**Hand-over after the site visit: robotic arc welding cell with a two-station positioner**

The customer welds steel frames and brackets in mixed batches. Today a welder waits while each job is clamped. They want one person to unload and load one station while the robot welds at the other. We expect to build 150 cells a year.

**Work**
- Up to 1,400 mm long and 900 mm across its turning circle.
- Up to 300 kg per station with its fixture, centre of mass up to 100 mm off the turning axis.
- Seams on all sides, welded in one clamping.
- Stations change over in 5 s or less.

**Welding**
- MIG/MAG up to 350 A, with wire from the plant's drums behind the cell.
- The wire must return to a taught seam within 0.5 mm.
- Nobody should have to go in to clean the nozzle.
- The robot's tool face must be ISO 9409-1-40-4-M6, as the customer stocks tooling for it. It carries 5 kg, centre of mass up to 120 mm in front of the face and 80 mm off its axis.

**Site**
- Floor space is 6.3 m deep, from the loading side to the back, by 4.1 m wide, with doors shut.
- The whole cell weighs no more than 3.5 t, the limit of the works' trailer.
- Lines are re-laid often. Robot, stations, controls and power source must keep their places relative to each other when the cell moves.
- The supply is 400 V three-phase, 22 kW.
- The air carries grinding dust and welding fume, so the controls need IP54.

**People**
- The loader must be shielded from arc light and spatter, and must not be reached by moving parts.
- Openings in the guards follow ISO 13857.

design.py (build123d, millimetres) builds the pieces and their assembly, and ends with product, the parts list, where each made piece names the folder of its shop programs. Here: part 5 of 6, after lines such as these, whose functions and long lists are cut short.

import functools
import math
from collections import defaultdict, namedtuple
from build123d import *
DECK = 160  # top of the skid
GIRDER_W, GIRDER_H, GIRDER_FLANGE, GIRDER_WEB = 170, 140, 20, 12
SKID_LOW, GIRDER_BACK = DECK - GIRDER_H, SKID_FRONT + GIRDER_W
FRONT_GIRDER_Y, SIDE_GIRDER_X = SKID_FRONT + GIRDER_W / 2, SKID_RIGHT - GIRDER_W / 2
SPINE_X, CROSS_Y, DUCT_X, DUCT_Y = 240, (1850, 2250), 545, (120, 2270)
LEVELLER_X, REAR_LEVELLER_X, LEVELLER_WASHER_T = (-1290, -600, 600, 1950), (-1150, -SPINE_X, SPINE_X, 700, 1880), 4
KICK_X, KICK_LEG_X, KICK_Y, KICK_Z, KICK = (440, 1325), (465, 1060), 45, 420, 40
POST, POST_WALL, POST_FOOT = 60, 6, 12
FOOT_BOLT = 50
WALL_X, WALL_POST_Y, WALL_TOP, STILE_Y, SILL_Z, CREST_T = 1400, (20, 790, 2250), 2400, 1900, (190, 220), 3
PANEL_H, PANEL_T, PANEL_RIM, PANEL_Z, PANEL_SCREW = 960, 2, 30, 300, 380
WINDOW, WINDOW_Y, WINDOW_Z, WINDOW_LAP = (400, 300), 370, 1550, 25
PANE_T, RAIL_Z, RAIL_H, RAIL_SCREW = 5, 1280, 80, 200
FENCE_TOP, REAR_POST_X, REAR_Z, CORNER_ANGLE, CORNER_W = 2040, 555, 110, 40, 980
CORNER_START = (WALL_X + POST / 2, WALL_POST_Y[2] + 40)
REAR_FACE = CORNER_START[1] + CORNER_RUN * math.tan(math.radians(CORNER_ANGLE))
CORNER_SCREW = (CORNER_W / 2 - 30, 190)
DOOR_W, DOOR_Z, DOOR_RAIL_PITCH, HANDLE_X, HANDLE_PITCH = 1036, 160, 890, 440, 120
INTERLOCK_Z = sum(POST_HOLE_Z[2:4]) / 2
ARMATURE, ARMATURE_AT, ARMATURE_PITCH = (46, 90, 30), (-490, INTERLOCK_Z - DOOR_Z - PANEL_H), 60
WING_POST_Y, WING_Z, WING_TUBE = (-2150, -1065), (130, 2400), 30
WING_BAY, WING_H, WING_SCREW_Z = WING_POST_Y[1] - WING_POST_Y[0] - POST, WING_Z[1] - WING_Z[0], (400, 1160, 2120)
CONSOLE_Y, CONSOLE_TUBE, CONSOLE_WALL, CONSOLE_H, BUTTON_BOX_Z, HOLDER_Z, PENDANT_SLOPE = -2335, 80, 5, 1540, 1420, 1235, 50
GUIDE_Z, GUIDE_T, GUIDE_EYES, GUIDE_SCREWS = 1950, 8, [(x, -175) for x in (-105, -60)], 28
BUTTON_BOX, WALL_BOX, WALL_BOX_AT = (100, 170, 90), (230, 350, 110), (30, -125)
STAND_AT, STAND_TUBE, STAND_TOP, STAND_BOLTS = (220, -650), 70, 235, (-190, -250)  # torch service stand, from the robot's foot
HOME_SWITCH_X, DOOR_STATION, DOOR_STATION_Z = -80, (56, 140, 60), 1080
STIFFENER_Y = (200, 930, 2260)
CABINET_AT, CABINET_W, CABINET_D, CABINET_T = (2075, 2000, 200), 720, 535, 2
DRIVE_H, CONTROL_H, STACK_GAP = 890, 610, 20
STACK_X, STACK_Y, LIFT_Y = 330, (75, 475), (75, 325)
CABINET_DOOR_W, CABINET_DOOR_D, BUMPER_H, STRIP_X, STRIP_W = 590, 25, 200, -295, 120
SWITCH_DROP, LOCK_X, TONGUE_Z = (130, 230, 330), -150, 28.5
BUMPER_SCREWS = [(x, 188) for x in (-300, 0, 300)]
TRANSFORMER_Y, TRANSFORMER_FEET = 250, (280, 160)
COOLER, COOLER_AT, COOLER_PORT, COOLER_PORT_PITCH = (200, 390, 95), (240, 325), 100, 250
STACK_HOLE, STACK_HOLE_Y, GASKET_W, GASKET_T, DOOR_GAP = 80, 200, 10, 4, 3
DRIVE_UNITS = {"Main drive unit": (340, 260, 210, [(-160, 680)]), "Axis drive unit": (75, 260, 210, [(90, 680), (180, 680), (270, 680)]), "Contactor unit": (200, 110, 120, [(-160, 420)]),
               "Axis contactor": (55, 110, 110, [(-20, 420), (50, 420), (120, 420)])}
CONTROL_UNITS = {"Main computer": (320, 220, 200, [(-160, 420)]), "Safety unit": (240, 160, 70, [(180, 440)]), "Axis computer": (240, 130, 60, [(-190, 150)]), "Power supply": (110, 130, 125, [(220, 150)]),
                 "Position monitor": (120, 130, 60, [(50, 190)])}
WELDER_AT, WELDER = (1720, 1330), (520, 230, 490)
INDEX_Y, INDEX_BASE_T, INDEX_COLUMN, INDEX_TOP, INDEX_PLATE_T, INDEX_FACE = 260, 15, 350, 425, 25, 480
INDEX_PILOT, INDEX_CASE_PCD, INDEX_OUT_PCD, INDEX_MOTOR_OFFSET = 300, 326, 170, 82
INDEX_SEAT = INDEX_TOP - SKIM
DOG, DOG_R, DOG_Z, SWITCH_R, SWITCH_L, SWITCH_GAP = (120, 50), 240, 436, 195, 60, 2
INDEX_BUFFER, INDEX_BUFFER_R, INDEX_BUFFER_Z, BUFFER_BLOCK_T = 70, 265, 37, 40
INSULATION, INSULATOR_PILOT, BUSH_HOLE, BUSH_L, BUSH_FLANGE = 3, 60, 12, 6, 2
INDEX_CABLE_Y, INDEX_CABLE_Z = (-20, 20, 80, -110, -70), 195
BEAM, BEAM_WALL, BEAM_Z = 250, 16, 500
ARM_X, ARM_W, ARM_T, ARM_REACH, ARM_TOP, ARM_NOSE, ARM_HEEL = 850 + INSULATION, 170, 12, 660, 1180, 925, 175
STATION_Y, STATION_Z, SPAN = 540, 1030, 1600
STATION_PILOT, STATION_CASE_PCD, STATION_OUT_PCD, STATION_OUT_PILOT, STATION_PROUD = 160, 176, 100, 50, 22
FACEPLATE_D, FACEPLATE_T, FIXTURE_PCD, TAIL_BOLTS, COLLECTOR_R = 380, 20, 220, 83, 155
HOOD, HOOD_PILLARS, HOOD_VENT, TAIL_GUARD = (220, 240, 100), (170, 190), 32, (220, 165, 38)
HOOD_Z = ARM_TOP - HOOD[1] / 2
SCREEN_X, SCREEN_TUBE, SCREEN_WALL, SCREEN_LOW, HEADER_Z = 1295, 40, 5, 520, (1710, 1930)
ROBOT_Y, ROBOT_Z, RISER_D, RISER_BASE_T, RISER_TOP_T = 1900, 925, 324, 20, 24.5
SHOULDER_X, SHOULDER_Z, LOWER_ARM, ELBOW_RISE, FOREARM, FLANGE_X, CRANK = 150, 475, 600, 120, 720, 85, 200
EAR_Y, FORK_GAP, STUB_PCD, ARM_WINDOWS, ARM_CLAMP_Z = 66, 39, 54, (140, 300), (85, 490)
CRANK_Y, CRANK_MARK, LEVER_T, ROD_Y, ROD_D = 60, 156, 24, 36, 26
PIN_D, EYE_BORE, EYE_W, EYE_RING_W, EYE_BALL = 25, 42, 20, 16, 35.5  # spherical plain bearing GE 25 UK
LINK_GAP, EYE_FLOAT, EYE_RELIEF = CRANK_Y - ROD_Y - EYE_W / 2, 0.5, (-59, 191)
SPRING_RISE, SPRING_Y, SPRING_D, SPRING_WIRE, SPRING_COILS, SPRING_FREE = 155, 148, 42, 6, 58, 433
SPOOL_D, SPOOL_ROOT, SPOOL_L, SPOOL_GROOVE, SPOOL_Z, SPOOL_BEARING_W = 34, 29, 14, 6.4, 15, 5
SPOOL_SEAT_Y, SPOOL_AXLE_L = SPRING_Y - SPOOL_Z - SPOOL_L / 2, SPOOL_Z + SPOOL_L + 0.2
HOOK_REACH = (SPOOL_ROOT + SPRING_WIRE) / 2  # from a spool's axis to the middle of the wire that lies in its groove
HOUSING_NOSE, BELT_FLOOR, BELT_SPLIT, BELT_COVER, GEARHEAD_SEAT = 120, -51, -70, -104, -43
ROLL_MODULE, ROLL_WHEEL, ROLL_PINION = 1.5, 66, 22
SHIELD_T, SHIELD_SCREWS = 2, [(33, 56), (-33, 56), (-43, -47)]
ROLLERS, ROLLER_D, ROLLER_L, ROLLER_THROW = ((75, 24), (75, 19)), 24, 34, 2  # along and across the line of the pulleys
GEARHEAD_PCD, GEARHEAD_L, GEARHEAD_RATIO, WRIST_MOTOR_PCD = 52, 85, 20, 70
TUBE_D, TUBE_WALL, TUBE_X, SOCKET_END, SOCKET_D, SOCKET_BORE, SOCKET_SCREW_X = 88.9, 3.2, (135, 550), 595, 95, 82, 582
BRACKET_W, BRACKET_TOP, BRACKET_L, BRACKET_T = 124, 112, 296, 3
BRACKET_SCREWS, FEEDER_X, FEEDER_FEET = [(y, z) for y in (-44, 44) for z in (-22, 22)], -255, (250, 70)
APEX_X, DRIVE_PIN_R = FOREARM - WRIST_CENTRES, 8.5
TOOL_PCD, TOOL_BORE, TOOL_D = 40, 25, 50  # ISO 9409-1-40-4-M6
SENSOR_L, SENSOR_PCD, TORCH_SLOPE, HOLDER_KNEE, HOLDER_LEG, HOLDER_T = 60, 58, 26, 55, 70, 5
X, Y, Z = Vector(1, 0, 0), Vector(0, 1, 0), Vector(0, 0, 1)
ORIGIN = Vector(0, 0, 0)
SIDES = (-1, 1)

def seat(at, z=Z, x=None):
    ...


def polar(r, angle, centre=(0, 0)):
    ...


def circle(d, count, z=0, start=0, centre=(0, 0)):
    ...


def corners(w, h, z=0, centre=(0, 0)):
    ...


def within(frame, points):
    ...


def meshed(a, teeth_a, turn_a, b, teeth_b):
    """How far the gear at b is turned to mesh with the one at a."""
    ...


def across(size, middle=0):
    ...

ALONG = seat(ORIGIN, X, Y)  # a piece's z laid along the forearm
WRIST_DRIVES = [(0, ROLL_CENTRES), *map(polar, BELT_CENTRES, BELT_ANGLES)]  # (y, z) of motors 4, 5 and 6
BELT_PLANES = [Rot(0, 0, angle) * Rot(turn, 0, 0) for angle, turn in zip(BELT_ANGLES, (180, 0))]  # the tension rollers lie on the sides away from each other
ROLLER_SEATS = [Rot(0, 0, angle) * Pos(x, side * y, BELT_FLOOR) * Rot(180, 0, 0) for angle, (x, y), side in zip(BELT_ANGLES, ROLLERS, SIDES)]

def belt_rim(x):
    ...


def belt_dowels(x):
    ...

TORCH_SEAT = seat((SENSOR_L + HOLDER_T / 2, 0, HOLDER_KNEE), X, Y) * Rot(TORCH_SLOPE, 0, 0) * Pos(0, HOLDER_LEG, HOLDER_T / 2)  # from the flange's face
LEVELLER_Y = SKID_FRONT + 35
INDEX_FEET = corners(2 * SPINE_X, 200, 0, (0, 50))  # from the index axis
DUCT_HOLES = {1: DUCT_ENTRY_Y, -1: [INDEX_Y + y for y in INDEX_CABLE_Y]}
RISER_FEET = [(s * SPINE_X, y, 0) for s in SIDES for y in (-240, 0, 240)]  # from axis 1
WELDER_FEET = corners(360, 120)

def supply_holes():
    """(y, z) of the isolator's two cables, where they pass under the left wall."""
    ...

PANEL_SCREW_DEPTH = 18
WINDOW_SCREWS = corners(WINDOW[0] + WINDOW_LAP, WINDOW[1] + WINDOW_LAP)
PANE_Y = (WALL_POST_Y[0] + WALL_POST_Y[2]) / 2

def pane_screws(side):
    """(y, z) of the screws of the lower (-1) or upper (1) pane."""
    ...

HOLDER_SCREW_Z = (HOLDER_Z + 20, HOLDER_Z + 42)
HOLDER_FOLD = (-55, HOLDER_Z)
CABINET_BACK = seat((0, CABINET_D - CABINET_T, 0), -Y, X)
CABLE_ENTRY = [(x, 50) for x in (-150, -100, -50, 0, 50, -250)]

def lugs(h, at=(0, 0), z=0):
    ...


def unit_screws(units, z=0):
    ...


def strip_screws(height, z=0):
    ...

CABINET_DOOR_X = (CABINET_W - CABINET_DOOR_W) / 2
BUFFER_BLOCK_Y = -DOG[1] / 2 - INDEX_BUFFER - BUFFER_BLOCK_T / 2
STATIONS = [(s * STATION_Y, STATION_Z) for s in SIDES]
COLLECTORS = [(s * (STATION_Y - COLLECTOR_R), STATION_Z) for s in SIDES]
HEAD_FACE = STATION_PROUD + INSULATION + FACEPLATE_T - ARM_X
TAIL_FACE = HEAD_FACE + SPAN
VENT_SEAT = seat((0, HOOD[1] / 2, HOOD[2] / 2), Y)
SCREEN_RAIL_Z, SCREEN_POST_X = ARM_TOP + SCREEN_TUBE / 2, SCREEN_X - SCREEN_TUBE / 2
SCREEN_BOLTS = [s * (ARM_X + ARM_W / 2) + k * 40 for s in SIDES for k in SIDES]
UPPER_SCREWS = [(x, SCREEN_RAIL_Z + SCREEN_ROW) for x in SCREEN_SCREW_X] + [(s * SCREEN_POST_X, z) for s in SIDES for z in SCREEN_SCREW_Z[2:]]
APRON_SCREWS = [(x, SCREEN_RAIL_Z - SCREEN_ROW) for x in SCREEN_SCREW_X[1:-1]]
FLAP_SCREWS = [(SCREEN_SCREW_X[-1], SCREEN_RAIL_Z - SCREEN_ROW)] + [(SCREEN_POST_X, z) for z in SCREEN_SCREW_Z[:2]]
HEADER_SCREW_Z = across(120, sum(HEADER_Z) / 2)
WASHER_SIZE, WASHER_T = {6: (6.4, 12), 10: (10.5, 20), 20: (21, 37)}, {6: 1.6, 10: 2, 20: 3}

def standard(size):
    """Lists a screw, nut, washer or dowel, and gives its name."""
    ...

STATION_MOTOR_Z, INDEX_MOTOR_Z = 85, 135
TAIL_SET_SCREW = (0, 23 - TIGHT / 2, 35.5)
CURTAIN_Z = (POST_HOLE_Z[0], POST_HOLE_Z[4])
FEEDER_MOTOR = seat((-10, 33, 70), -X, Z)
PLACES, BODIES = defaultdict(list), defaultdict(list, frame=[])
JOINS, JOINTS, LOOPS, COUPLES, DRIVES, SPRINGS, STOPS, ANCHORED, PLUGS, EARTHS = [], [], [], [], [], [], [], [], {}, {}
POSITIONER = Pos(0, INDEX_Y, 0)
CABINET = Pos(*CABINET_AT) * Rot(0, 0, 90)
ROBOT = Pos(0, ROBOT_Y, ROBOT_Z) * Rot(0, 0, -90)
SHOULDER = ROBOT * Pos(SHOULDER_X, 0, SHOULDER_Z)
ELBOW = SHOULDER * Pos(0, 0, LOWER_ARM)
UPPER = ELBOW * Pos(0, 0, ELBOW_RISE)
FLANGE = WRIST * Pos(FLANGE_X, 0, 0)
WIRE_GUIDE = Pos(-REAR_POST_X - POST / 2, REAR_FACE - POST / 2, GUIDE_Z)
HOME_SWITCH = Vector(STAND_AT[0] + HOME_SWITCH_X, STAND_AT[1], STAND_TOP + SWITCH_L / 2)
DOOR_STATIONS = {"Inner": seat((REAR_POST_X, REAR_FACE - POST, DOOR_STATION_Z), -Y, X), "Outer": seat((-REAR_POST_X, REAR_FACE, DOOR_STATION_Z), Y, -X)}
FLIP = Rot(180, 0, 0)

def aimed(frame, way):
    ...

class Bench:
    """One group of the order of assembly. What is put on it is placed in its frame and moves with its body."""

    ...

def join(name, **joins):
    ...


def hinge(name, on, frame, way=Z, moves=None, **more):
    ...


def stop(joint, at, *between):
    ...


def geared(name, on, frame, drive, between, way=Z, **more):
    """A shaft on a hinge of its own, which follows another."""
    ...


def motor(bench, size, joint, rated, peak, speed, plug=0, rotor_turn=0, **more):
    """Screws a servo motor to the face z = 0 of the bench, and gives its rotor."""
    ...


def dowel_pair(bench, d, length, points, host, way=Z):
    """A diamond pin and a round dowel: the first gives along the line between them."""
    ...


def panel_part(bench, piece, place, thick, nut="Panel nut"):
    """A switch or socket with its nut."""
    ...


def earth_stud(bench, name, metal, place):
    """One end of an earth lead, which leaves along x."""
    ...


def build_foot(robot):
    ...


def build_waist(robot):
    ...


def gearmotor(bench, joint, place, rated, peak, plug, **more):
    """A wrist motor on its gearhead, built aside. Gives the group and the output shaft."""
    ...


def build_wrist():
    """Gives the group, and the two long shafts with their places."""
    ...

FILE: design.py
def build_upper_arm():
    """Gives the group, and the cones of the elbow's bearings."""
    arm = Bench("upper arm", UPPER, "upper arm")
    axis = arm.at(ALONG)
    hinge("elbow pivot", "lower arm", ELBOW, Y, "upper arm")
    hinge("roll", "upper arm", UPPER, X, "forearm", range=[-150, 150])
    housing, cones = arm.put("Elbow housing"), {}
    for s in SIDES:
        pivot = arm.at(seat(Z * -ELBOW_RISE, Y * s, X))
        cup, cones[s] = pivot.unit({"Taper cup": None, "Taper cone": "lower arm"}, Pos(0, 0, 13))
        join(cup, press=housing)
        pivot.at(body="lower arm").put("Shim ring", Pos(0, 0, 28))
        pivot.put("Shaft seal 35", Pos(0, 0, 29), press=housing)
    rings = [axis.bearing("61912", Pos(0, 0, -15), -Z, housing, "forearm")]
    axis.at(body="forearm").put("Roll spacer", Pos(0, 0, -2))
    rings.append(axis.bearing("61912", Pos(0, 0, HOUSING_NOSE - 23), Z, housing, "forearm"))
    axis.put("Shaft seal 65", Pos(0, 0, HOUSING_NOSE - 10), press=housing)
    axis.bearing("6805", Pos(*WRIST_DRIVES[0], -12), -Z, housing, "roll drive")  # the roll pinion slides into it as the belt cover goes on

    forearm = axis.aside("forearm", body="forearm")
    spindle = forearm.put("Roll spindle", press=rings)
    forearm.put("Wrist socket", weld=forearm.put("Forearm tube", weld=spindle))
    axis.mount(forearm, Z, 200)
    rolling = axis.at(body="forearm")
    rolling.put("Key 6", Pos(24, 0, -29), [X * 8, Z * -100])
    roll_wheel = rolling.put("Roll wheel", way=-Z, press=spindle)
    rolling.put("Spindle nut", Pos(0, 0, -42), -Z)
    tail_ring = rolling.bearing("6804", Pos(0, 0, -42), -Z, spindle, "bend shaft")
    axis.put("Grease shield", Pos(0, 0, BELT_FLOOR), -Z)
    axis.screws("ISO7380 M3x8", [(*p, BELT_FLOOR) for p in SHIELD_SCREWS], -Z, 30)
    wrist, long_shafts = build_wrist()
    join(tail_ring, press=long_shafts["bend"][0])
    axis.mount(wrist, Z, 760)
    for way in map(Vector, circle(2, 6)):
        rolling.screws("ISO10642 M5x12", [way * (SOCKET_D / 2 - 0.5) + Z * SOCKET_SCREW_X], way)

    # The belts run side by side: the bend pulleys' hubs point away from the twist pulleys'.
    belts = (("bend", "Long timing belt", "roll", 14, 20, Pos(0, 0, APEX_X + 44), Pos(0, 0, -32), -59.5), ("twist", "Timing belt", "bend", 6, 14, Pos(0, 0, APEX_X + 91) * FLIP, Pos(0, 0, -17) * FLIP, -75.5))
    for (joint, piece, coupled, rated, peak, large_at, small_at, belt_x), at, plane, roller_seat in zip(belts, WRIST_DRIVES[1:], BELT_PLANES, ROLLER_SEATS):
        group, output = gearmotor(axis, joint, Pos(*at, GEARHEAD_SEAT), rated, peak, 180, **{"with": coupled})
        axis.mount(group, Z, 250)
        axis.screws("ISO10642 M5x16", circle(GEARHEAD_PCD, 4, BELT_FLOOR, 45, at), -Z)
        shaft, shaft_frame = long_shafts[joint]
        large = arm.at(body=f"{joint} shaft").put(f"{joint.title()} pulley", Pos(FOREARM, 0, 0) * shaft_frame * large_at, -X, press=shaft)
        small = axis.at(body=f"{joint} drive").put("Drive pulley", Pos(*at, GEARHEAD_SEAT) * small_at, -Z, press=output)
        belt = axis.copy(piece, Pos(0, 0, belt_x) * plane)
        axis.steps.append({"put": [belt], "in_place": "wound"})  # endless: it is laid slack over the small pulley and slid onto the large one
        tensioner = axis.at(roller_seat)
        roller = tensioner.unit({"Tensioner hub": None, "Tension roller": f"{joint} roller"})[1]
        tensioner.screws("ISO4762 M6x45", [(ROLLER_THROW, 0, ROLLER_L)])
        geared(f"{joint} roller", "upper arm", tensioner.frame, f"{joint} shaft", [roller, large], -Z, belt=belt)
        geared(f"{joint} drive", "upper arm", group.frame, f"{joint} shaft", [small, large], belt=belt)

    back = axis.aside("belt cover")
    back.put("Belt cover", ALONG.inverse())
    group, output = gearmotor(back, "roll", Pos(*WRIST_DRIVES[0], BELT_COVER) * FLIP, 34, 90, 90)
    back.mount(group, -Z, 100)
    back.screws("ISO10642 M5x16", circle(GEARHEAD_PCD, 4, BELT_COVER + 10, 45, WRIST_DRIVES[0]))
    turn = meshed((0, 0), ROLL_WHEEL, 0, WRIST_DRIVES[0], ROLL_PINION)
    PLACES["Gearhead output"][-1] *= Rot(0, 0, -turn)
    pinion = back.at(body="roll drive").put("Roll pinion", Pos(*WRIST_DRIVES[0], 0) * Rot(0, 0, turn), press=output)
    geared("roll drive", "upper arm", group.frame, "roll", [pinion, roll_wheel], ratio=ROLL_WHEEL / ROLL_PINION)
    dowel_pair(arm, 4, 12, belt_dowels(BELT_SPLIT + 6), housing, -X)
    axis.mount(back, -Z, 220)
    arm.screws("ISO4762 M5x30", belt_rim(BELT_COVER + 14), -X)

    feeder = arm.aside("feeder")
    top = Pos(FEEDER_X, 0, BRACKET_TOP)
    feeder.put("Wire feeder", top)
    feeder.at(top * FEEDER_MOTOR).put("Feeder motor")
    feeder.at(top * FEEDER_MOTOR).screws("ISO7380 M5x12", circle(80, 2, 4), room=140)
    for hand in ("Left", "Right"):
        feeder.put(f"{hand} feeder bracket", way=-Z)
    feeder.screws("ISO7380 M6x12", corners(*FEEDER_FEET, BRACKET_TOP - BRACKET_T, (FEEDER_X, 0)), -Z)
    arm.mount(feeder, -X, 320)
    arm.screws("ISO7380 M6x12", [(BELT_COVER - BRACKET_T, *p) for p in BRACKET_SCREWS], -X)
    return arm, cones


def spring_anchor(anchor):
    """A spool on its bearings and its axle. Its turn with the hook isn't listed as a joint"""
    group = anchor.aside(f"spring spool {len(PLACES['Spring spool']) + 1}")
    spool = group.put("Spring spool", Pos(0, 0, SPOOL_Z))
    rings = [group.bearing("6802", Pos(0, 0, SPOOL_Z + z), way, spool, None, 20) for z, way in ((0, -Z), (SPOOL_L - SPOOL_BEARING_W, Z))]
    group.put("Spool axle", way=-Z, travel=30, press=rings)
    anchor.mount(group, Z, 60)
    anchor.screws("ISO7089 M10", [Z * SPOOL_AXLE_L])
    anchor.screws("ISO4762 M10x50", [Z * (SPOOL_AXLE_L + WASHER_T[10])])


def build_robot(cell):
    robot = cell.at(ROBOT)
    build_foot(robot)
    build_waist(robot)
    arm, cones = build_upper_arm()
    cell.mount(arm)
    shoulder = cell.at(SHOULDER)
    for s in SIDES:
        ear = cell.at(ELBOW * seat(ORIGIN, Y * s, X), "lower arm")
        ear.put("Elbow stub", press=cones[s])
        ear.screws("ISO4762 M6x20", circle(STUB_PCD, 4, EAR_Y + 7, 45))
        for body, z in (("waist", SPRING_RISE), ("lower arm", LOWER_ARM)):
            spring_anchor(shoulder.at(seat((0, s * SPOOL_SEAT_Y, z), Y * s), body))
        low, high = (Vector(0, s * SPRING_Y, z) for z in (SPRING_RISE - HOOK_REACH, LOWER_ARM + HOOK_REACH))
        spring = shoulder.at(body="waist").put("Balance spring", Pos(low), X)
        SPRINGS.append({"copy": spring, "from": ["waist", tuple(within(SHOULDER, [low])[0])], "to": ["lower arm", tuple(within(SHOULDER, [high])[0])]})

    hinge("rod", "crank", SHOULDER * Pos(-CRANK, ROD_Y, 0), Y)
    LOOPS.append({"between": ["rod", "upper arm"], "at": tuple((ELBOW * Pos(-CRANK, ROD_Y, 0)).position), "axis": aimed(ROBOT, Y)})
    link = shoulder.aside("rod", Pos(-CRANK, ROD_Y, 0), "rod")
    rod = link.put("Parallel rod")
    ends = [(body, z, way, link.bearing("GE25", seat(Z * z, Y), way, rod, body)) for body, z, way in (("crank", 0, Y), ("upper arm", LOWER_ARM, -Y))]
    for body, z, way, _ in ends:
        link.at(body=body).put("Link spacer", seat(Z * z + way * (EYE_W / 2), way), way)
    shoulder.mount(link, -X, 400)
    for body, z, way, ring in ends:
        pin = shoulder.at(seat(Vector(-CRANK, ROD_Y, z) - way * (EYE_W / 2), way), body)
        pin.put("Link pin", way=-Z, travel=78, press=ring)
        far_side = pin.at(Pos(0, 0, EYE_W + LINK_GAP + LEVER_T))
        far_side.put(standard("ISO7089 M20"), travel=18)
        far_side.put(standard("ISO4035 M20x1.5"), Pos(0, 0, WASHER_T[20]), travel=15)

    tool = cell.at(FLANGE, "flange")
    face = tool.at(ALONG)
    face.screws("ISO2338 6x20", [(0, TOOL_PCD / 2, -12)], press="Tool flange-1")
    face.put("Collision sensor")
    face.screws("ISO4762 M6x20", circle(TOOL_PCD, 4, 10, 45))
    tool.put("Torch holder", way=X)
    face.screws("ISO7380 M5x12", circle(SENSOR_PCD, 4, SENSOR_L + HOLDER_T, 45))
    tool.at(TORCH_SEAT).put("Welding torch")
    tool.at(TORCH_SEAT).screws("ISO7380 M5x12", circle(46, 2, 6))


def build_skid(cell):
    """All seams of the skid are MAG fillet welds."""
    middle, upright = DECK - GIRDER_H / 2, Rot(90, 0, 0)
    low, high = SKID_LOW + GIRDER_FLANGE / 2, DECK - GIRDER_FLANGE / 2
    bottom = cell.put("Front bottom flange", Pos(0, FRONT_GIRDER_Y, low))
    front_feet = [(x, LEVELLER_Y, SKID_LOW + GIRDER_FLANGE + 10) for x in LEVELLER_X]
    cell.several("Levelling lug", [Pos(*p) for p in front_feet], weld=bottom)
    webs = [cell.put(piece, Pos(0, FRONT_GIRDER_Y, middle) * upright, weld=bottom) for piece in ("Front web", "Extension web")]
    top = cell.put("Front top flange", Pos(0, FRONT_GIRDER_Y, high), weld=webs)
    side_bottom = cell.put("Side flange", Pos(SIDE_GIRDER_X, 0, low), Y, weld=bottom)
    side_web = cell.put("Side web", seat((SIDE_GIRDER_X, 0, middle), X, Y), X, weld=[side_bottom, webs[1]])
    side_top = cell.put("Side flange", Pos(SIDE_GIRDER_X, 0, high), weld=[side_web, top])
    cell.several("Web stiffener", [Pos(SIDE_GIRDER_X + GIRDER_WEB / 2, y, middle) * upright for y in STIFFENER_Y], X, weld=[side_web, side_bottom, side_top])
    spines = cell.several("Spine", [Pos(s * SPINE_X, 0, middle) for s in SIDES], weld=[top, bottom])
    rear = cell.put("Rear cross beam", Pos(0, CROSS_Y[1], DECK - POST / 2), weld=spines + [side_top])
    cross = cell.put("Middle cross beam", Pos(0, CROSS_Y[0], DECK - POST / 2), weld=[spines[1], side_top])
    ducts = cell.several("Cable duct", [Pos(s * DUCT_X, 0, DECK + POST / 2) for s in SIDES], weld=[top, rear])
    cell.put("Plinth rail", Pos(CABINET_AT[0] - STACK_Y[0], CABINET_AT[1], DECK + 20), weld=side_top)
    cell.put("Plinth rail", Pos(CABINET_AT[0] - STACK_Y[1], CABINET_AT[1], DECK + 20), weld=[cross, rear])
    cell.put("Welder shelf", Pos(*WELDER_AT, DECK - GIRDER_FLANGE), weld=side_top)
    rear_feet = [(x, CROSS_Y[1] + POST, DECK - POST / 2) for x in REAR_LEVELLER_X]
    cell.several("Levelling lug", [Pos(*p) for p in rear_feet], Y, weld=rear)
    earth_stud(cell, "skid", rear, seat((110 - WALL_X, CROSS_Y[1], DECK), Z, -Y))
    for s in SIDES:
        legs = cell.several("Kick bar leg", [Pos(s * x, KICK_Y, 0) for x in KICK_LEG_X], weld=top)
        bar = cell.put("Kick bar", Pos(s * sum(KICK_X) / 2, KICK_Y, KICK_Z + KICK / 2), weld=legs)
        cell.put("Kick sheet", Pos(s * sum(KICK_X) / 2, KICK_Y - KICK / 2, 0), -Y, weld=[bar, *legs])
    for s, rows in DUCT_HOLES.items():
        cell.several("Grommet", [seat((DUCT_X + s * POST / 2, y, DECK + POST / 2), X * s) for y in rows], X * s, 30, snap=ducts[1])
    for piece, feet, washer in (("Levelling screw", front_feet, LEVELLER_WASHER_T), ("Long levelling screw", rear_feet, 0)):
        ANCHORED.extend(cell.several(piece, [Pos(x, y, 0) for x, y, _ in feet], -Z, 200))
        if washer:
            cell.several("Levelling washer", [Pos(x, y, z + 10) for x, y, z in feet], Z, 50)
        cell.several(standard("ISO4032 M20"), [Pos(x, y, z + 10 + washer) for x, y, z in feet], Z, 50)

    riser = cell.aside("riser", Pos(0, ROBOT_Y, 0))
    base = riser.put("Riser base", Pos(0, 0, DECK))
    column = riser.put("Riser column", weld=base)
    riser.several("Riser gusset", [Rot(0, 0, 45 + 90 * k) * Pos(RISER_D / 2, 0, DECK + RISER_BASE_T) * upright for k in range(4)], Z, 800, weld=[base, column])
    riser.put("Riser top", Pos(0, 0, ROBOT_Z) * Rot(0, 0, -90), weld=column)
    cell.mount(riser)
    cell.screws("ISO4762 M12x30", within(Pos(0, ROBOT_Y, DECK + RISER_BASE_T), RISER_FEET))


def build_service_stand(cell):
    stand = cell.aside("service stand", ROBOT)
    upright = stand.put("Stand post", Pos(*STAND_AT, 0))
    stand.put("Stand arm", Pos(STAND_AT[0], 0, -RISER_TOP_T - 20), Y, weld=upright)
    stand.put("Stand top", Pos(*STAND_AT, STAND_TOP), weld=upright)
    stand.put("Home switch", Pos(HOME_SWITCH))
    for z, way in ((STAND_TOP + 8, Z), (STAND_TOP, -Z)):
        stand.screws("ISO4035 M12x1", [(HOME_SWITCH.X, HOME_SWITCH.Y, z)], way, 40)
    top = stand.at(Pos(*STAND_AT, STAND_TOP + 8) * Rot(0, 0, 90))
    top.put("Torch cleaner")
    top.put("Spray bottle", Pos(105, 0, -50), -Z, 30)
    top.screws("ISO4762 M8x20", circle(44, 2, 10, 90))
    cell.mount(stand, -X)
    cell.at(ROBOT).screws("ISO4762 M10x20", [(STAND_AT[0], y, -RISER_TOP_T - 4) for y in STAND_BOLTS], -Z, 50)


def reducer(bench, size, joint, output, frame, motor_at, ratio, rated, peak, speed, plug):
    """A positioner's reducer with its motor, built aside."""
    group = bench.aside(f"{joint} drive", frame)
    parts = [group.copy(f"{size} reducer case"), group.copy(f"{size} reducer output", body=output), group.copy(f"{size} reducer input", motor_at, f"{joint} rotor")]
    group.step(parts, Z, 0)
    rotor = motor(group.at(motor_at), "Positioner", joint, rated, peak, speed, plug)
    join(parts[2], press=rotor)  # a sliding spline
    geared(f"{joint} rotor", bench.body, group.frame * motor_at, joint, [parts[2], parts[1]], -Z, ratio=ratio, unit=True)
    return group


def build_rotating_frame(table):
    frame = table.aside("rotating frame")
    beam = frame.put("Frame beam", Pos(0, 0, BEAM_Z + BEAM / 2))
    frame.put("Beam pad", way=-Z, weld=beam)
    frame.put("Index dog", Pos(DOG_R, 0, 0), -Z, weld=beam)
    for s, end in ((-1, "Head"), (1, "Tail")):
        middle = s * (ARM_X + ARM_W / 2)
        inner = frame.put(f"{end} inner plate", seat((s * (ARM_X + ARM_T / 2) - ARM_T / 2, 0, 0), X, Y), X * s, weld=beam)
        if s < 0:
            frame.several("Headstock ring", [seat((-ARM_X, *at), -X, Y) for at in STATIONS], -X, weld=inner)
        else:
            frame.several("Tail guard", [Pos(ARM_X, y, ARM_TOP) for y, _ in STATIONS], -X, weld=inner)
        rim = [frame.put("Arm skirt", Pos(middle, 0, 0) * Rot(0, 0, turn), X * s, weld=inner) for turn in (0, 180)]
        rim.append(frame.put("Arm top", Pos(middle, 0, ARM_TOP), weld=inner))
        frame.put(f"{end} outer plate", seat((s * (ARM_X + ARM_W - ARM_T / 2) - ARM_T / 2, 0, 0), X, Y), X * s, weld=rim)
    frame.put("Beam grommet", Pos(0, 0, BEAM_Z) * FLIP, -Z, 60, press=beam)
    table.mount(frame)
    table.several(standard("ISO4762 M12x50"), [Pos(*p) for p in circle(INDEX_OUT_PCD, 8, BEAM_Z + BEAM_WALL, 22.5)], Z, 320)
    table.several("Hole plug", [Pos(*p) for p in circle(INDEX_OUT_PCD, 8, BEAM_Z + BEAM, 22.5)], press=beam)


def insulated_screws(bench, points):
    bench.several("Insulating bush", [Pos(*p) for p in points], travel=60)
    bench.screws("ISO7089 M10", within(Pos(0, 0, BUSH_FLANGE), points), room=50)
    bench.screws("ISO4762 M10x30", within(Pos(0, 0, BUSH_FLANGE + WASHER_T[10]), points), room=50)


def build_station(table, name, at, collector):
    head = seat((STATION_PROUD - ARM_X, *at), -X, Y)
    hinge(name, table.body, table.frame * head, -Z, range=[-180, 180])
    table.mount(reducer(table, "Station", name, name, head, Pos(0, 0, STATION_MOTOR_Z), 81, 370, 800, 180, 270), X, 320)  # 5.4 N m x 81 x 0.85
    table.at(head).screws("ISO4762 M8x30", circle(STATION_CASE_PCD, 8, 10, 22.5), -Z)
    brush = table.at(seat((-ARM_X, *collector), X, Y))
    brush.put("Current collector")
    brush.screws("ISO7380 M6x12", circle(56, 2, 5, 90), room=40)
    face = table.at(head * FLIP, name)
    face.put("Insulating disc")
    face.put("Faceplate", Pos(0, 0, INSULATION))
    insulated_screws(face, circle(STATION_OUT_PCD, 6, INSULATION + BUSH_L))
    hood = table.at(seat((-ARM_X - ARM_W, at[0], HOOD_Z), -X, Y))
    hood.several("Hood pillar", [Pos(*p) for p in corners(*HOOD_PILLARS)])
    lid = hood.at(Pos(0, 0, HOOD[2] + PANEL_T) * FLIP)
    lid.put("Hood vent", VENT_SEAT, Y, 30, snap=lid.put("Motor hood", way=-Z))
    hood.screws("ISO7380 M6x12", corners(*HOOD_PILLARS, HOOD[2] + PANEL_T))

    tail, idler = table.at(seat((ARM_X - INSULATION, *at), -X, Y)), f"{name} tail"
    tail.put("Insulating disc", FLIP)
    tail.unit({"Tail bearing housing": None, "Tail bearing insert": idler})
    insulated_screws(tail, corners(TAIL_BOLTS, TAIL_BOLTS, 13))
    disc = table.aside(idler, seat((TAIL_FACE, *at), X, Y), idler)
    disc.put("Tail spindle", weld=disc.put("Tail plate"))
    table.mount(disc, -X, 100)
    tail.at(body=idler).screws("ISO4026 M6x8", [TAIL_SET_SCREW], Y)


def build_screen(table):
    screen = table.aside("screen")
    rail = screen.put("Screen rail", Pos(0, 0, SCREEN_RAIL_Z))
    uprights = screen.several("Screen upright", [Pos(s * SCREEN_POST_X, 0, 0) for s in SIDES], Y, weld=rail)
    screen.put("Screen top rail", Pos(0, 0, HEADER_Z[1] + 10), weld=uprights)
    table.mount(screen, Z, 800)
    table.screws("ISO4762 M10x20", [(x, 0, ARM_TOP + SCREEN_WALL) for x in SCREEN_BOLTS], room=50)
    for x in across(SCREEN_X - SCREEN_TUBE):
        table.put("Screen header", seat((x, -SCREEN_TUBE / 2, sum(HEADER_Z) / 2), Y, X), -Y)
    table.screws("ISO7380 M5x12", [(PANEL_T, 0, z) for z in HEADER_SCREW_Z], X)
    table.screws("ISO4032 M5", [(-PANEL_T, 0, z) for z in HEADER_SCREW_Z], -X)
    for s in SIDES:
        table.screws("ISO7380 M5x12", [(s * (SCREEN_X - SCREEN_TUBE - PANEL_T), 0, z) for z in HEADER_SCREW_Z], X * -s)
    front = table.at(seat(Y * -((SCREEN_TUBE + PANEL_T) / 2), -Y, X))
    front.put("Screen sheet")
    front.put("Screen apron", way=[Z * 60, Y * 1300])
    front.several("Screen flap", [Location(), Rot(0, 180, 0)], [Z * 60, Y * 1500])
    front.screws("ISO7380 M5x12", [(*p, PANEL_T / 2) for p in UPPER_SCREWS + APRON_SCREWS + [(s * x, z) for x, z in FLAP_SCREWS for s in SIDES]])


def build_positioner(cell):
    base, stand = cell.at(POSITIONER), cell.aside("index housing", POSITIONER)
    column = stand.put("Index column", weld=stand.put("Index base", Pos(0, 0, DECK)))
    top = stand.put("Index top", Pos(0, 0, INDEX_TOP), weld=column)
    stand.several("Buffer block", [Pos(s * INDEX_BUFFER_R, BUFFER_BLOCK_Y, INDEX_TOP) for s in SIDES], weld=top)
    buffers = stand.several("Index buffer", [seat((s * INDEX_BUFFER_R, BUFFER_BLOCK_Y + BUFFER_BLOCK_T / 2, INDEX_TOP + INDEX_BUFFER_Z), Y) for s in SIDES], Y)
    stand.several("Cable bush", [seat((INDEX_COLUMN / 2, y, INDEX_CABLE_Z), X) for y in INDEX_CABLE_Y], X, 30, press=column)
    stand.several("Station switch", [Pos(*p) for p in circle(2 * SWITCH_R, 2, DOG_Z - SWITCH_GAP)])
    stand.screws("ISO4035 M12x1", circle(2 * SWITCH_R, 2, INDEX_TOP))
    stand.screws("ISO4035 M12x1", circle(2 * SWITCH_R, 2, INDEX_TOP - INDEX_PLATE_T), -Z, 40)
    base.mount(stand)
    base.screws("ISO4762 M12x30", within(Pos(0, 0, DECK + INDEX_BASE_T), INDEX_FEET))
    hinge("index", "frame", POSITIONER, Z, "turning frame", range=[0, 180])
    for angle, buffer in zip((180, 0), buffers):
        stop("index", angle, "Index dog-1", buffer)
    base.mount(reducer(base, "Index", "index", "turning frame", seat(Z * INDEX_FACE, -Z, Y), Pos(INDEX_MOTOR_OFFSET, 0, INDEX_MOTOR_Z), 253, 1160, 2400, 59, 90), Z, 400)  # 5.4 N m x 253 x 0.85
    base.screws("ISO4762 M10x40", circle(INDEX_CASE_PCD, 8, INDEX_SEAT + 20, 22.5))
    table = base.at(body="turning frame")
    build_rotating_frame(table)
    for name, at, collector in zip(("station a", "station b"), STATIONS, COLLECTORS):
        build_station(table, name, at, collector)
    hinge("station a tail", table.body, POSITIONER * Pos(ARM_X, *STATIONS[0]), X)
    build_screen(table)
    BODIES["station b"] += BODIES.pop("station b tail")  # the work ties this tailstock to its headstock
    work = base.at(Pos(HEAD_FACE + SPAN / 2, *STATIONS[1]), "station b")
    work.put("Work frame", travel=1200)
    for s in SIDES:
        work.screws("ISO4762 M12x25", [(s * (SPAN / 2 - 10), k * FIXTURE_PCD / 2, 0) for k in SIDES], X * -s)


def bolted(bench, points, grip, size="ISO7380 M6x12"):
    """Screws whose heads bear at the points, with nuts on the far side."""
    bench.screws(size, points)
    bench.screws(f"ISO4032 {size.split()[1].partition('x')[0]}", [Vector(p) - Z * grip for p in points], -Z)

def build_side_frame(cell, s):
    frame = cell.aside(f"side frame {'left' if s < 0 else 'right'}", Pos(s * WALL_X, 0, 0))
    sill = frame.put("Sill", Pos(0, 0, sum(SILL_Z) / 2))
    front, rear = frame.several("Corner post", [Pos(0, y, 0) for y in WALL_POST_Y[::2]], X, weld=sill)
    for y, upright in zip(WALL_POST_Y[::2], (front, rear)):
        frame.put("Post foot", Pos(0, y, DECK), -Z, weld=upright)
    between = [WALL_POST_Y[1]] + [STILE_Y] * (s < 0)
    middles = frame.several("Middle post", [Pos(0, y, 0) for y in between], weld=sill)
    if s > 0:
        for k, (word, ends) in enumerate((("Short", [front, middles[0]]), ("Long", [middles[0], rear]))):
            y = sum(WALL_POST_Y[k:k + 2]) / 2
            frame.put(f"{word} rail", Pos(20 - POST / 2, y, RAIL_Z), X, weld=ends)
            frame.several(f"{word} edging", [Pos(10 - POST / 2, y, z) for z in (PANEL_Z + 10, PANEL_Z + 2 * PANEL_H - 10)], X, weld=ends)
    frame.put("Wall crest", Pos(-s * (POST + CREST_T) / 2, 0, 0), X * -s, weld=[front, rear, *middles])
    if s < 0:
        skirt = frame.put("Wall skirt", Pos((POST + PANEL_T) / 2, 0, 0), X, weld=sill)
        frame.several("Grommet", [seat((POST / 2 + PANEL_T, *p), X) for p in supply_holes()], X, 30, snap=skirt)
    for y, upright in zip([*WALL_POST_Y[::2], *between], [front, rear, *middles]):
        frame.put("Post cap", Pos(0, y, WALL_TOP), press=upright)
    cell.mount(frame, Z, 2300)
    cell.screws("ISO4762 M10x25", [(s * WALL_X + k * FOOT_BOLT, y, DECK + POST_FOOT) for k in SIDES for y in WALL_POST_Y[::2]])


def red_pane(bench, wall, screw):
    bench.put("Red pane", travel=40)
    bench.screws("ISO7089 M6", within(Pos(0, 0, 3), WINDOW_SCREWS))
    bench.screws("ISO7089 M6", within(Pos(0, 0, -wall), WINDOW_SCREWS), -Z)
    bolted(bench, within(Pos(0, 0, 3 + WASHER_T[6]), WINDOW_SCREWS), 3 + wall + 2 * WASHER_T[6], screw)


def build_walls(cell):
    for s in SIDES:
        build_side_frame(cell, s)
    face = PANEL_SCREW_DEPTH - WALL_X
    posts = (*WALL_POST_Y[:2], STILE_Y, WALL_POST_Y[2])
    for y0, y1, pieces in zip(posts, posts[1:], (("Front panel", "Window panel"), ("Middle panel",) * 2, ("End panel",) * 2)):
        levels = (PANEL_Z + PANEL_H / 2, PANEL_Z + 1.5 * PANEL_H)
        for piece, z in zip(pieces, levels):
            cell.put(piece, seat((face, (y0 + y1) / 2, z), -X, -Y), -X)
        for y, way in ((y0 + POST / 2 + PANEL_T, Y), (y1 - POST / 2 - PANEL_T, -Y)):
            cell.screws("ISO7380 M6x12", [(-WALL_X, y, z + k * PANEL_SCREW) for z in levels for k in SIDES], way)
    red_pane(cell.at(seat((face, WINDOW_Y, WINDOW_Z), X, Y)), PANEL_T, "ISO7380 M6x16")
    box = cell.at(seat((face, sum(posts[1:3]) / 2 - WALL_BOX_AT[0], levels[1] + WALL_BOX_AT[1]), X, Y))
    earth_stud(box, "wall", "Middle panel-2", Pos(-80, -WALL_BOX[1] / 2 - 80, 0) * Rot(0, 0, 90))
    box.put("Distribution box")
    box.put("Supply isolator", Pos(0, 0, -PANEL_T) * Rot(0, 180, 0), -Z)
    bolted(box, lugs(WALL_BOX[1], z=2), 4 + PANEL_T, "ISO7380 M5x12")

    glazing = cell.at(seat((WALL_X - POST / 2, PANE_Y, 0), -X, -Y))
    for s, piece in ((-1, "Lower pane"), (1, "Upper pane")):
        glazing.put(piece, way=[Z * 10, Y * 2200])
        for size, height in (("ISO7089 M6", PANE_T), ("ISO7380 M6x16", PANE_T + WASHER_T[6])):
            glazing.screws(size, [(PANE_Y - y, z, height) for y, z in pane_screws(s)])
    red_pane(cell.at(seat((WALL_X - POST / 2, WINDOW_Y, WINDOW_Z), X, Y)), PANE_T, "ISO7380 M6x20")


def fence_post(cell, x, y, turn, piece="Fence post", top=FENCE_TOP):
    group = cell.aside(f"{piece.lower()} {len(PLACES[piece]) + 1}", Pos(x, y, 0))
    ANCHORED.append(group.put("Post foot", Rot(0, 0, turn)))
    upright = group.put(piece, weld=ANCHORED[-1])
    group.put("Post cap", Pos(0, 0, top), press=upright)
    return group, upright


def weld_hinge(bench, word, body, place, way, jamb, leaf):
    # The leaves are welded on before coating, and the door is hung by their pins; here both are one step
    fixed, moving = bench.unit({f"{word} hinge fixed leaf": None, f"{word} hinge moving leaf": body}, place, way)
    join(fixed, weld=jamb)
    join(moving, weld=leaf)


def build_rear(cell):
    post_y, posts = REAR_FACE - POST / 2, {}
    levels = [REAR_Z + PANEL_H * f for f in (0.5, 1.5)]
    heights = [z + k * CORNER_SCREW[1] for z in levels for k in SIDES]
    for s in SIDES:
        start, end = Vector(s * CORNER_START[0], CORNER_START[1]), Vector(s * (REAR_POST_X + 40), REAR_FACE)
        out = (end - start).normalized().cross(Z) * s
        cell.several("Side strap", [seat(start + Z * z, Z * -s, Y) for z in heights], X * s)
        cell.screws("ISO7380 M6x12", [(s * (CORNER_START[0] + 3), WALL_POST_Y[2], z) for z in heights], X * s)
        for z in levels:
            cell.put("Corner panel", seat((start + end) / 2 + Z * z, -out, end - start), Z, 2300)
        cell.several("Rear strap", [seat(end + Z * z, Z * s, X * s) for z in heights], out)
        bolted(cell.at(seat((start + end) / 2, out, Z)), [(z, k * CORNER_SCREW[0], 3) for z in heights for k in SIDES], 3 + PANEL_T)
        group, posts[s] = fence_post(cell, s * REAR_POST_X, post_y, 90)
        cell.mount(group, X * -s, 200)
        cell.screws("ISO7380 M6x12", [(s * REAR_POST_X, REAR_FACE + 3, z) for z in heights], Y)
    guide = cell.at(WIRE_GUIDE)
    guide.several("Cable bush", [Pos(*eye) * seat(Y * (GUIDE_T / 2), Y) for eye in GUIDE_EYES], Y, 20, press=guide.put("Wire guide"))
    guide.screws("ISO7380 M6x16", [(-GUIDE_T, 0, z) for z in across(GUIDE_SCREWS)], -X)
    latch = cell.at(seat((-REAR_POST_X, REAR_FACE - POST, INTERLOCK_Z), -Y, X))
    lock = latch.put("Door interlock")
    latch.screws("ISO7380 M6x30", circle(200, 2, 20, 90))
    for word, place in DOOR_STATIONS.items():
        station = cell.at(place)
        station.step([station.copy(f"{word} door station"), station.copy(f"{word} stop button", Pos(0, 42, DOOR_STATION[2]))], Z, 100)
        station.screws_inside("ISO7380 M6x12", lugs(DOOR_STATION[1], z=2), Z, lambda p: [Z * 120, Y * 1500])

    door = cell.aside("service door", seat((0, REAR_FACE, DOOR_Z + PANEL_H), -Y, X), "service door")
    leaf = door.put("Service door")
    door.several("Door rail", [Pos(0, k * DOOR_RAIL_PITCH, PANEL_T + WING_TUBE / 2) for k in (-1, 0, 1)], weld=leaf)
    armature = door.put("Door armature", Pos(*ARMATURE_AT, PANEL_T))
    door.screws("ISO7380 M6x12", circle(ARMATURE_PITCH, 2, 0, 90, ARMATURE_AT), -Z)
    door.put("Door handle", Pos(-HANDLE_X, 150, 0) * FLIP, -Z)
    door.screws("ISO7380 M6x12", circle(HANDLE_PITCH, 2, PANEL_T, 90, (-HANDLE_X, 150)))
    cell.mount(door, Y)
    pin_x = (DOOR_W - POST) / 4 + REAR_POST_X / 2
    for z in levels:
        weld_hinge(cell, "Gate", door.body, Pos(pin_x, REAR_FACE, z), Y, posts[1], leaf)
    hinge("service door", "frame", Pos(pin_x, REAR_FACE + 5, levels[0]), -Z, range=[0, 180], holds_by="hand")
    stop("service door", 0, armature, lock)


def build_wings(cell):
    for s in SIDES:
        for y in WING_POST_Y[::-1]:
            middle = y + (POST + WING_BAY) / 2
            bay = cell.aside(f"wing bay {len(PLACES['Wing mesh']) + 1}", Pos(s * WALL_X, middle, 0))
            first = bay.put("Wing stile", Pos(0, (WING_BAY - WING_TUBE) / 2, 0))
            rails = bay.several("Wing rail", [Pos(0, 0, sum(WING_Z) / 2 + k * (WING_H - WING_TUBE) / 2) for k in (-1, 0, 1)], X, weld=first)
            bay.put("Wing stile", Pos(0, (WING_TUBE - WING_BAY) / 2, 0) * Rot(0, 0, 180), -Y, weld=rails)
            bay.put("Wing mesh", seat((s * WING_TUBE / 2, 0, sum(WING_Z) / 2), X * s, Y), X * s, weld=rails)
            bay.put("Wing skirt", Pos(-s * (WING_TUBE + PANEL_T) / 2, 0, 0), X * -s, weld=rails[0])
            cell.mount(bay, -Y)
            cell.screws_inside("ISO7380 M6x12", [(s * WALL_X, middle + WING_BAY / 2 - 2, z) for z in WING_SCREW_Z], -Y, lambda p: [Y * -52, X * (-100 * s), Y * -2500])
            cell.mount(fence_post(cell, s * WALL_X, y, 90, "Wing post", WING_Z[1] + 20)[0], -Y)
            cell.screws_inside("ISO7380 M6x12", [(s * WALL_X, middle - WING_BAY / 2 + 2, z) for z in WING_SCREW_Z], Y, lambda p: [Y * 52, X * (-100 * s), Y * -2500])
        curtain = cell.at(seat((s * (WALL_X - POST / 2), WING_POST_Y[0], 0), X * -s, Y * -s))
        curtain.put("Light curtain")
        curtain.screws("ISO7380 M6x40", [(0, z, 32) for z in CURTAIN_Z])


CONSOLE_FACE = Pos(WALL_X, CONSOLE_Y - CONSOLE_TUBE / 2, 0)
PENDANT_SEAT = CONSOLE_FACE * Pos(0, *HOLDER_FOLD) * Rot(PENDANT_SLOPE, 0, 0) * Pos(0, -198, 2)


def build_console(cell):
    console = cell.aside("console")
    ANCHORED.append(console.put("Console base", Pos(WALL_X, CONSOLE_Y, 0)))
    upright = console.put("Console post", Pos(WALL_X, CONSOLE_Y, 0), weld=ANCHORED[-1])
    console.put("Console cap", Pos(WALL_X, CONSOLE_Y, CONSOLE_H), press=upright)
    face = console.at(CONSOLE_FACE)
    holder = face.put("Pendant holder", way=-Y)
    face.screws("ISO7380 M5x12", [(0, -4, z) for z in HOLDER_SCREW_Z], -Y)
    box, depth = face.at(seat(Z * BUTTON_BOX_Z, -Y, X)), BUTTON_BOX[2]
    box.step([box.copy("Button box"), box.copy("Station stop button", Pos(0, 50, depth)), *(box.copy("Start button", Pos(0, y, depth)) for y in (-5, -50)),
              box.copy("Signal lamp", seat((0, BUTTON_BOX[1] / 2, depth - 30), Y))], Z, 100)
    box.screws("ISO7380 M5x12", lugs(BUTTON_BOX[1], z=2)[:1])
    box.screws_inside("ISO7380 M5x12", lugs(BUTTON_BOX[1], z=2)[1:], Z, lambda p: [Z * 16, Y * 200])
    join(console.unit({"Pendant": None, "Pendant screen": None}, PENDANT_SEAT, Plane(PENDANT_SEAT).z_dir)[0], rests=holder)
    cell.mount(console, -Y)


def build_cabinet(cell, word, height, units, feet, lids, z):
    """A welded shell with what stands in it. Each sheet gets its clinch nuts first."""
    cabinet = cell.aside(f"{word.lower()} cabinet", CABINET * Pos(0, 0, z))
    back, wall = cabinet.at(CABINET_BACK), CABINET_W / 2 - CABINET_T
    shell = cabinet.put(f"{word} cabinet shell")
    back.screws("CLINCH M5", unit_screws(units, -CABINET_T), -Z, press=shell)
    strip_earth = height - sum(SWITCH_DROP[:2]) / 2
    earth_stud(cabinet, f"{word} shell to strip", shell, seat((-wall, 70, strip_earth), X, -Y))
    earth_stud(cabinet, f"{word} shell to door", shell, seat((wall, 70, BUMPER_H + 120), -X, -Z))
    earth_stud(cabinet, f"{word} shell to stack", shell, seat((wall, 130, 100 if z else height - 100), -X, Y))
    if word == "Drive":
        back.screws("CLINCH M5", lugs(COOLER[1], COOLER_AT), press=shell)
        earth_stud(cabinet, "supply", shell, seat((-wall, 160, 280), X, Y))
    frame = cabinet.aside(f"{word.lower()} front", seat(ORIGIN, -Y, X))
    front = frame.put(f"{word} cabinet front", weld=shell)
    frame.screws("CLINCH M5", within(Pos(0, 0, -CABINET_T), strip_screws(height) + BUMPER_SCREWS), -Z, press=front)
    cabinet.mount(frame, -Y)
    floor = cabinet.put(lids[0], way=-Z, weld=[shell, front])
    if feet:
        cabinet.screws("CLINCH M5", feet, -Z, press=floor)
    cabinet.put(lids[1], Pos(0, 0, height - CABINET_T), weld=[shell, front])

    def through_door(at):
        return [Z * 250, Vector(CABINET_DOOR_X - Vector(at).X, (height + BUMPER_H) / 2 - Vector(at).Y), Z * 400]
    back.several("Grommet", [Pos(*p, 0) for p in CABLE_ENTRY], Z, 30, snap=shell)
    for piece, row in units.items():
        for at in row[-1]:
            back.put(piece, Pos(*at, 0), through_door(at))
        back.screws_inside("ISO7380 M5x8", unit_screws({piece: row}, 2), Z, through_door)
    face = cabinet.at(seat(ORIGIN, -Y, X))
    strip = face.aside(f"{word.lower()} switches")
    earth_stud(strip, f"{word} strip", strip.put(f"{word} switch strip"), seat((STRIP_X, strip_earth, 0), -Z, -X))
    for piece, drop in zip(("Mains switch", "Emergency stop", "Mode switch"), SWITCH_DROP):
        panel_part(strip, piece, Pos(STRIP_X, height - drop, CABINET_T), CABINET_T)
    face.mount(strip)
    face.screws("ISO7380 M5x8", strip_screws(height, CABINET_T))
    hood = cabinet.aside(f"{word.lower()} hood")
    hood.several("Hood cheek", [seat((x, 0, 0), X, Y) for x in (-CABINET_W / 2, CABINET_W / 2 - CABINET_T)], -Y, weld=hood.put("Connector hood"))
    cabinet.mount(hood, -Y)
    face.screws("ISO7380 M5x8", [(*p, CABINET_T) for p in BUMPER_SCREWS])
    return cabinet, shell, through_door


def hang_cabinet_door(stack, word, height, shell):
    middle, swinging, latch = (height + BUMPER_H) / 2, f"{word.lower()} door", f"{word.lower()} lock"
    door = stack.aside(swinging, seat((CABINET_DOOR_X, -CABINET_DOOR_D, middle), Y, X), swinging)
    leaf = door.put(f"{word} cabinet door")
    earth_stud(door, f"{word} door", leaf, seat((200, middle - BUMPER_H - 120, PANEL_T), Z, Y))
    lock = door.at(Pos(LOCK_X - CABINET_DOOR_X, 0, 0))
    handle = lock.unit({"Lock housing": None, "Lock lever": latch}, FLIP, -Z)
    lock.put("Panel nut", Pos(0, 0, PANEL_T))
    cam = lock.at(Pos(0, 0, TONGUE_Z), latch)
    cam.put("Lock tongue")
    cam.screws("ISO7089 M6", [Z * 3])
    cam.screws("ISO7380 M6x12", [Z * (3 + WASHER_T[6])])
    stack.mount(door, [X * 20, Y * -100])
    for z in (BUMPER_H + 80, height - 80):
        weld_hinge(stack, "Cabinet", swinging, seat((CABINET_W / 2, 1, z), -Z, Y), X, shell, leaf)
    gasket = stack.copy(f"{word} door gasket", seat((CABINET_DOOR_X, 0, middle), -Y, X))
    stack.steps.append({"put": [gasket], "in_place": "wound"})  # the strip is laid round the opening from its roll, with the door swung open
    join(gasket, glue=f"{word} cabinet front-1")
    hinge(swinging, "frame", stack.frame * Pos(CABINET_W / 2 + 5, 1, BUMPER_H + 80), range=[0, 180], after={latch: 90}, holds_by="hand")
    hinge(latch, swinging, lock.frame, range=[0, 90], holds_by=handle)
    stop(swinging, 0, leaf, gasket)


def build_controls(cell):
    stack, upper_z = cell.at(CABINET), DRIVE_H + STACK_GAP
    bolts = [(s * STACK_X, y) for s in SIDES for y in STACK_Y]
    feet = corners(*TRANSFORMER_FEET, 0, (60, TRANSFORMER_Y))
    lower, lower_shell, through_door = build_cabinet(cell, "Drive", DRIVE_H, DRIVE_UNITS, feet, ("Cabinet floor", "Cabinet deck"), 0)
    outside = lower.at(CABINET_BACK * Pos(*COOLER_AT, -CABINET_T) * FLIP)
    outside.put("Heat exchanger")
    outside.screws("ISO7380 M5x8", lugs(COOLER[1], z=2))
    lower.put("Stack sleeve", Pos(0, STACK_HOLE_Y, DRIVE_H), travel=30, press="Cabinet deck-1")
    lower.put("Transformer", Pos(60, TRANSFORMER_Y, CABINET_T), [Z * 240, Y * -500])
    lower.screws_inside("ISO7380 M5x10", within(Pos(0, 0, CABINET_T + 4), feet), Z, lambda p: [Z * 270, Y * -500])
    lower.several("Stack bar", [Pos(s * STACK_X, 0, DRIVE_H + STACK_GAP / 2) for s in SIDES])
    lower.screws_inside("ISO4762 M8x10", [(*p, DRIVE_H - CABINET_T) for p in bolts], -Z, lambda p: [Z * -40, X * -p.X, Y * -600])
    stack.mount(lower)
    stack.screws("ISO4762 M8x10", [(*p, CABINET_T) for p in bolts])
    upper, upper_shell, _ = build_cabinet(cell, "Control", CONTROL_H, CONTROL_UNITS, [], ("Cabinet deck", "Cabinet roof"), upper_z)
    upper.several("Lifting angle", [Pos(STACK_X, 0, CONTROL_H), Pos(-STACK_X, sum(LIFT_Y), CONTROL_H) * Rot(0, 0, 180)])
    bolted(upper, [(s * STACK_X, y, CONTROL_H + 4) for s in SIDES for y in LIFT_Y], 4 + CABINET_T, "ISO4762 M8x16")
    stack.mount(upper)
    stack.screws("ISO4762 M8x10", [(*p, upper_z + CABINET_T) for p in bolts])
    hang_cabinet_door(stack, "Drive", DRIVE_H, lower_shell)
    hang_cabinet_door(stack.at(Pos(0, 0, upper_z)), "Control", CONTROL_H, upper_shell)

    welder = cell.at(Pos(*WELDER_AT, DECK))
    front = seat(X * (WELDER[0] / 2 - 10), X, Y)
    welder.step([welder.copy("Welder case"), welder.copy("Welder front", front), welder.copy("Welder panel", front), *(welder.copy("Welder handle", Pos(x, 0, WELDER[2])) for x in (-235, 230))], Z, 600)
    welder.screws("ISO4762 M8x30", within(Pos(0, 0, -GIRDER_FLANGE), WELDER_FEET), -Z)


def build_cell():
    cell = Bench("cell")
    for stage in (build_skid, build_positioner, build_robot, build_service_stand, build_walls, build_rear, build_controls, build_wings, build_console):
        stage(cell)
    return cell.steps


UNDER_WALL, ALONG_WALL, WIRING_Y, PLUG_RUN = 255, WALL_X - 48, 270, 40
BIGHT_AT, BIGHT_TURN, BIGHT_R = (-620, -360, 420), 65, 270  # the slack of the feeder's supply, from the robot's foot


def cable(d, *legs, finish="black rubber"):
    """Each leg is a body and the corners of a run that is tied to it; between two legs the cable hangs free."""
    through = []
    for body, points in legs:
        line = [Vector(p) for p in points]
        ways = [(b - a).normalized() for a, b in zip(line, line[1:])]
        marks = [(line[0], ways[0])]
        for before, here, after, come, go in zip(line, line[1:], line[2:], ways, ways[1:]):
            lead = min(3.5 * d * math.tan(math.radians(come.get_angle(go) / 2)), 0.49 * (here - before).length * (1 + (before == line[0])), 0.49 * (after - here).length * (1 + (after == line[-1])))
            marks += [(here - come * lead, come), (here + go * lead, go)] * (lead > 0.5)
        through += [[body, [round(v, 1) for v in p], [round(v, 3) for v in way]] for p, way in marks + [(line[-1], ways[-1])]]
    return {"d": d, "finish": finish, "through": through}


def lead(d, *runs):
    """A cable that stands still."""
    return cable(d, ("frame", [p for run in runs for p in run]))


def to_plug(joint, aside=0):
    return within(PLUGS[joint], [(PLUG_RUN, aside, 0), (0, aside, 0)])


def in_cabinet(upper, points):
    return within(CABINET * Pos(0, 0, upper * (DRIVE_H + STACK_GAP)), points)


def from_unit(name, row, dx=0, k=0):
    """From a plug in a unit's lower (-1) or upper (1) row to the plane of the wiring."""
    _, h, d, places = {**DRIVE_UNITS, **CONTROL_UNITS}[name]
    return in_cabinet(name in CONTROL_UNITS, [(places[k][0] + dx, y, places[k][1] + row * (h / 2 - 22)) for y in (CABINET_D - CABINET_T - d, WIRING_Y)])


def from_switch(upper, k, dx=0):
    return in_cabinet(upper, [(STRIP_X + dx, y, (DRIVE_H, CONTROL_H)[upper] - SWITCH_DROP[k]) for y in (33, 110)])


def from_transformer(dx):
    return in_cabinet(0, [(60 + dx, TRANSFORMER_Y, z) for z in (232, 290)])


def up_the_stack(lane):
    return in_cabinet(0, [(*polar(24 if lane < 10 else 14, 36 * lane, (0, STACK_HOLE_Y)), DRIVE_H + z) for z in (-40, 60)])


def out_of_cabinet(upper, k, dx=0):
    """Through grommet k, and under the right wall."""
    (x, z), shift = CABLE_ENTRY[k], 25 * upper
    run = in_cabinet(upper, [(x + dx, WIRING_Y, 280), (x + dx, 390, 280), (x + dx, 390, z), (x + dx, CABINET_D + 50, z)])
    return run + [(run[-1].X, run[-1].Y + shift, UNDER_WALL)] * upper + [(ALONG_WALL - 30, run[-1].Y + shift, UNDER_WALL)]


def across_the_rear(lane):
    return [(x, CROSS_Y[1] - 45 - 14 * lane, UNDER_WALL - 25) for x in (ALONG_WALL - 130, -ALONG_WALL)]


def cabinet_wiring():
    links = [(10, from_switch(0, 0, 4), from_transformer(-90)), (10, from_transformer(-40), from_unit("Contactor unit", -1, 60)), (10, from_unit("Contactor unit", 1), from_unit("Main drive unit", -1)),
             (5, from_transformer(90) + up_the_stack(0), from_switch(1, 0, 4)), (5, from_switch(1, 0, -4), from_unit("Power supply", -1, 30)),
             (5, from_unit("Contactor unit", 1, 70) + up_the_stack(5), from_unit("Safety unit", -1, 90)),
             (5, from_unit("Main drive unit", 1) + up_the_stack(4), from_unit("Axis computer", -1)), (5, from_unit("Axis computer", 1, -60), from_unit("Main computer", -1, -90)),
             (6, from_unit("Safety unit", -1, -100), from_unit("Main computer", -1, 120)), (4, from_unit("Safety unit", -1, -85), from_unit("Axis computer", 1, 90)),
             (3, within(CABINET * CABINET_BACK * Pos(*COOLER_AT), [(0, COOLER_PORT_PITCH / 2, z) for z in (-32, 340)]) + up_the_stack(8), from_unit("Power supply", -1, -20))]
    for k in range(3):
        links += [(8, from_unit("Main drive unit", 1, 140 - 20 * k), from_unit("Axis drive unit", 1, 0, k)), (9, from_unit("Axis drive unit", -1, 0, k), from_unit("Axis contactor", 1, 6, k)),
                  (4, from_unit("Axis contactor", 1, -8, k) + up_the_stack(3 - k), from_unit("Safety unit", -1, 12 * k - 70)),
                  (5, from_unit("Axis drive unit", 1, -17, k) + up_the_stack(13 + k), from_unit("Axis computer", -1, 30 + 20 * k)),
                  (4, from_unit("Axis drive unit", 1, 17, k) + up_the_stack(12 - k), from_unit("Power supply", -1, 10 * k - 10))]
    links += [(5, from_unit("Main drive unit", 1, 40) + up_the_stack(17), from_unit("Power supply", -1, -30)), (5, from_unit("Contactor unit", 1, 40) + up_the_stack(16), from_unit("Power supply", -1, -38)),
              (5, from_unit("Position monitor", -1, -30), from_unit("Axis computer", -1, 95)), (5, from_unit("Position monitor", 1, 10), from_unit("Safety unit", -1, 35)),
              (4, from_unit("Position monitor", 1, 35), from_unit("Power supply", 1, -15))]
    links += [(4, from_unit("Power supply", 1, dx), from_unit(name, row, 60)) for dx, name, row in ((-30, "Axis computer", 1), (0, "Main computer", -1), (30, "Safety unit", -1))]
    links += [(4, from_switch(upper, k) + up_the_stack(5 + k) * (1 - upper), from_unit("Safety unit", -1, 30 * upper - 15 * k)) for upper in (0, 1) for k in (1, 2)]
    return [lead(d, start, end[::-1]) for d, start, end in links]


def to_box(dy):
    """Up into the distribution box."""
    x, y = PANEL_SCREW_DEPTH - WALL_X + 60, (WALL_POST_Y[1] + STILE_Y) / 2 - WALL_BOX_AT[0] + dy
    return [(x, y, z) for z in (UNDER_WALL - 25, PANEL_Z + 1.5 * PANEL_H + WALL_BOX_AT[1] - WALL_BOX[1] / 2)]


def earth_wiring():
    """6 mm2, from the distribution box to its wall, the skid and the cabinets, and on to their doors and switch strips."""
    def stud(name, run=30):
        return within(EARTHS[name], [ORIGIN, X * run])
    runs = [[("frame", stud("supply") + out_of_cabinet(0, 0, -9) + across_the_rear(6) + to_box(-20))], [("frame", stud("skid", 60) + to_box(-60))], [("frame", stud("wall", 15) + to_box(-80)[1:])],
            [("frame", stud("Drive shell to stack") + up_the_stack(9) + stud("Control shell to stack")[::-1])]]
    for word in ("Drive", "Control"):
        runs.append([("frame", stud(f"{word} shell to strip", 15)), ("frame", stud(f"{word} strip", 10)[::-1])])
        runs.append([("frame", stud(f"{word} shell to door", 10)), (f"{word.lower()} door", stud(f"{word} door", 10)[::-1])])
    return [cable(4.5, *legs, finish="#9ab820 plastic") for legs in runs]
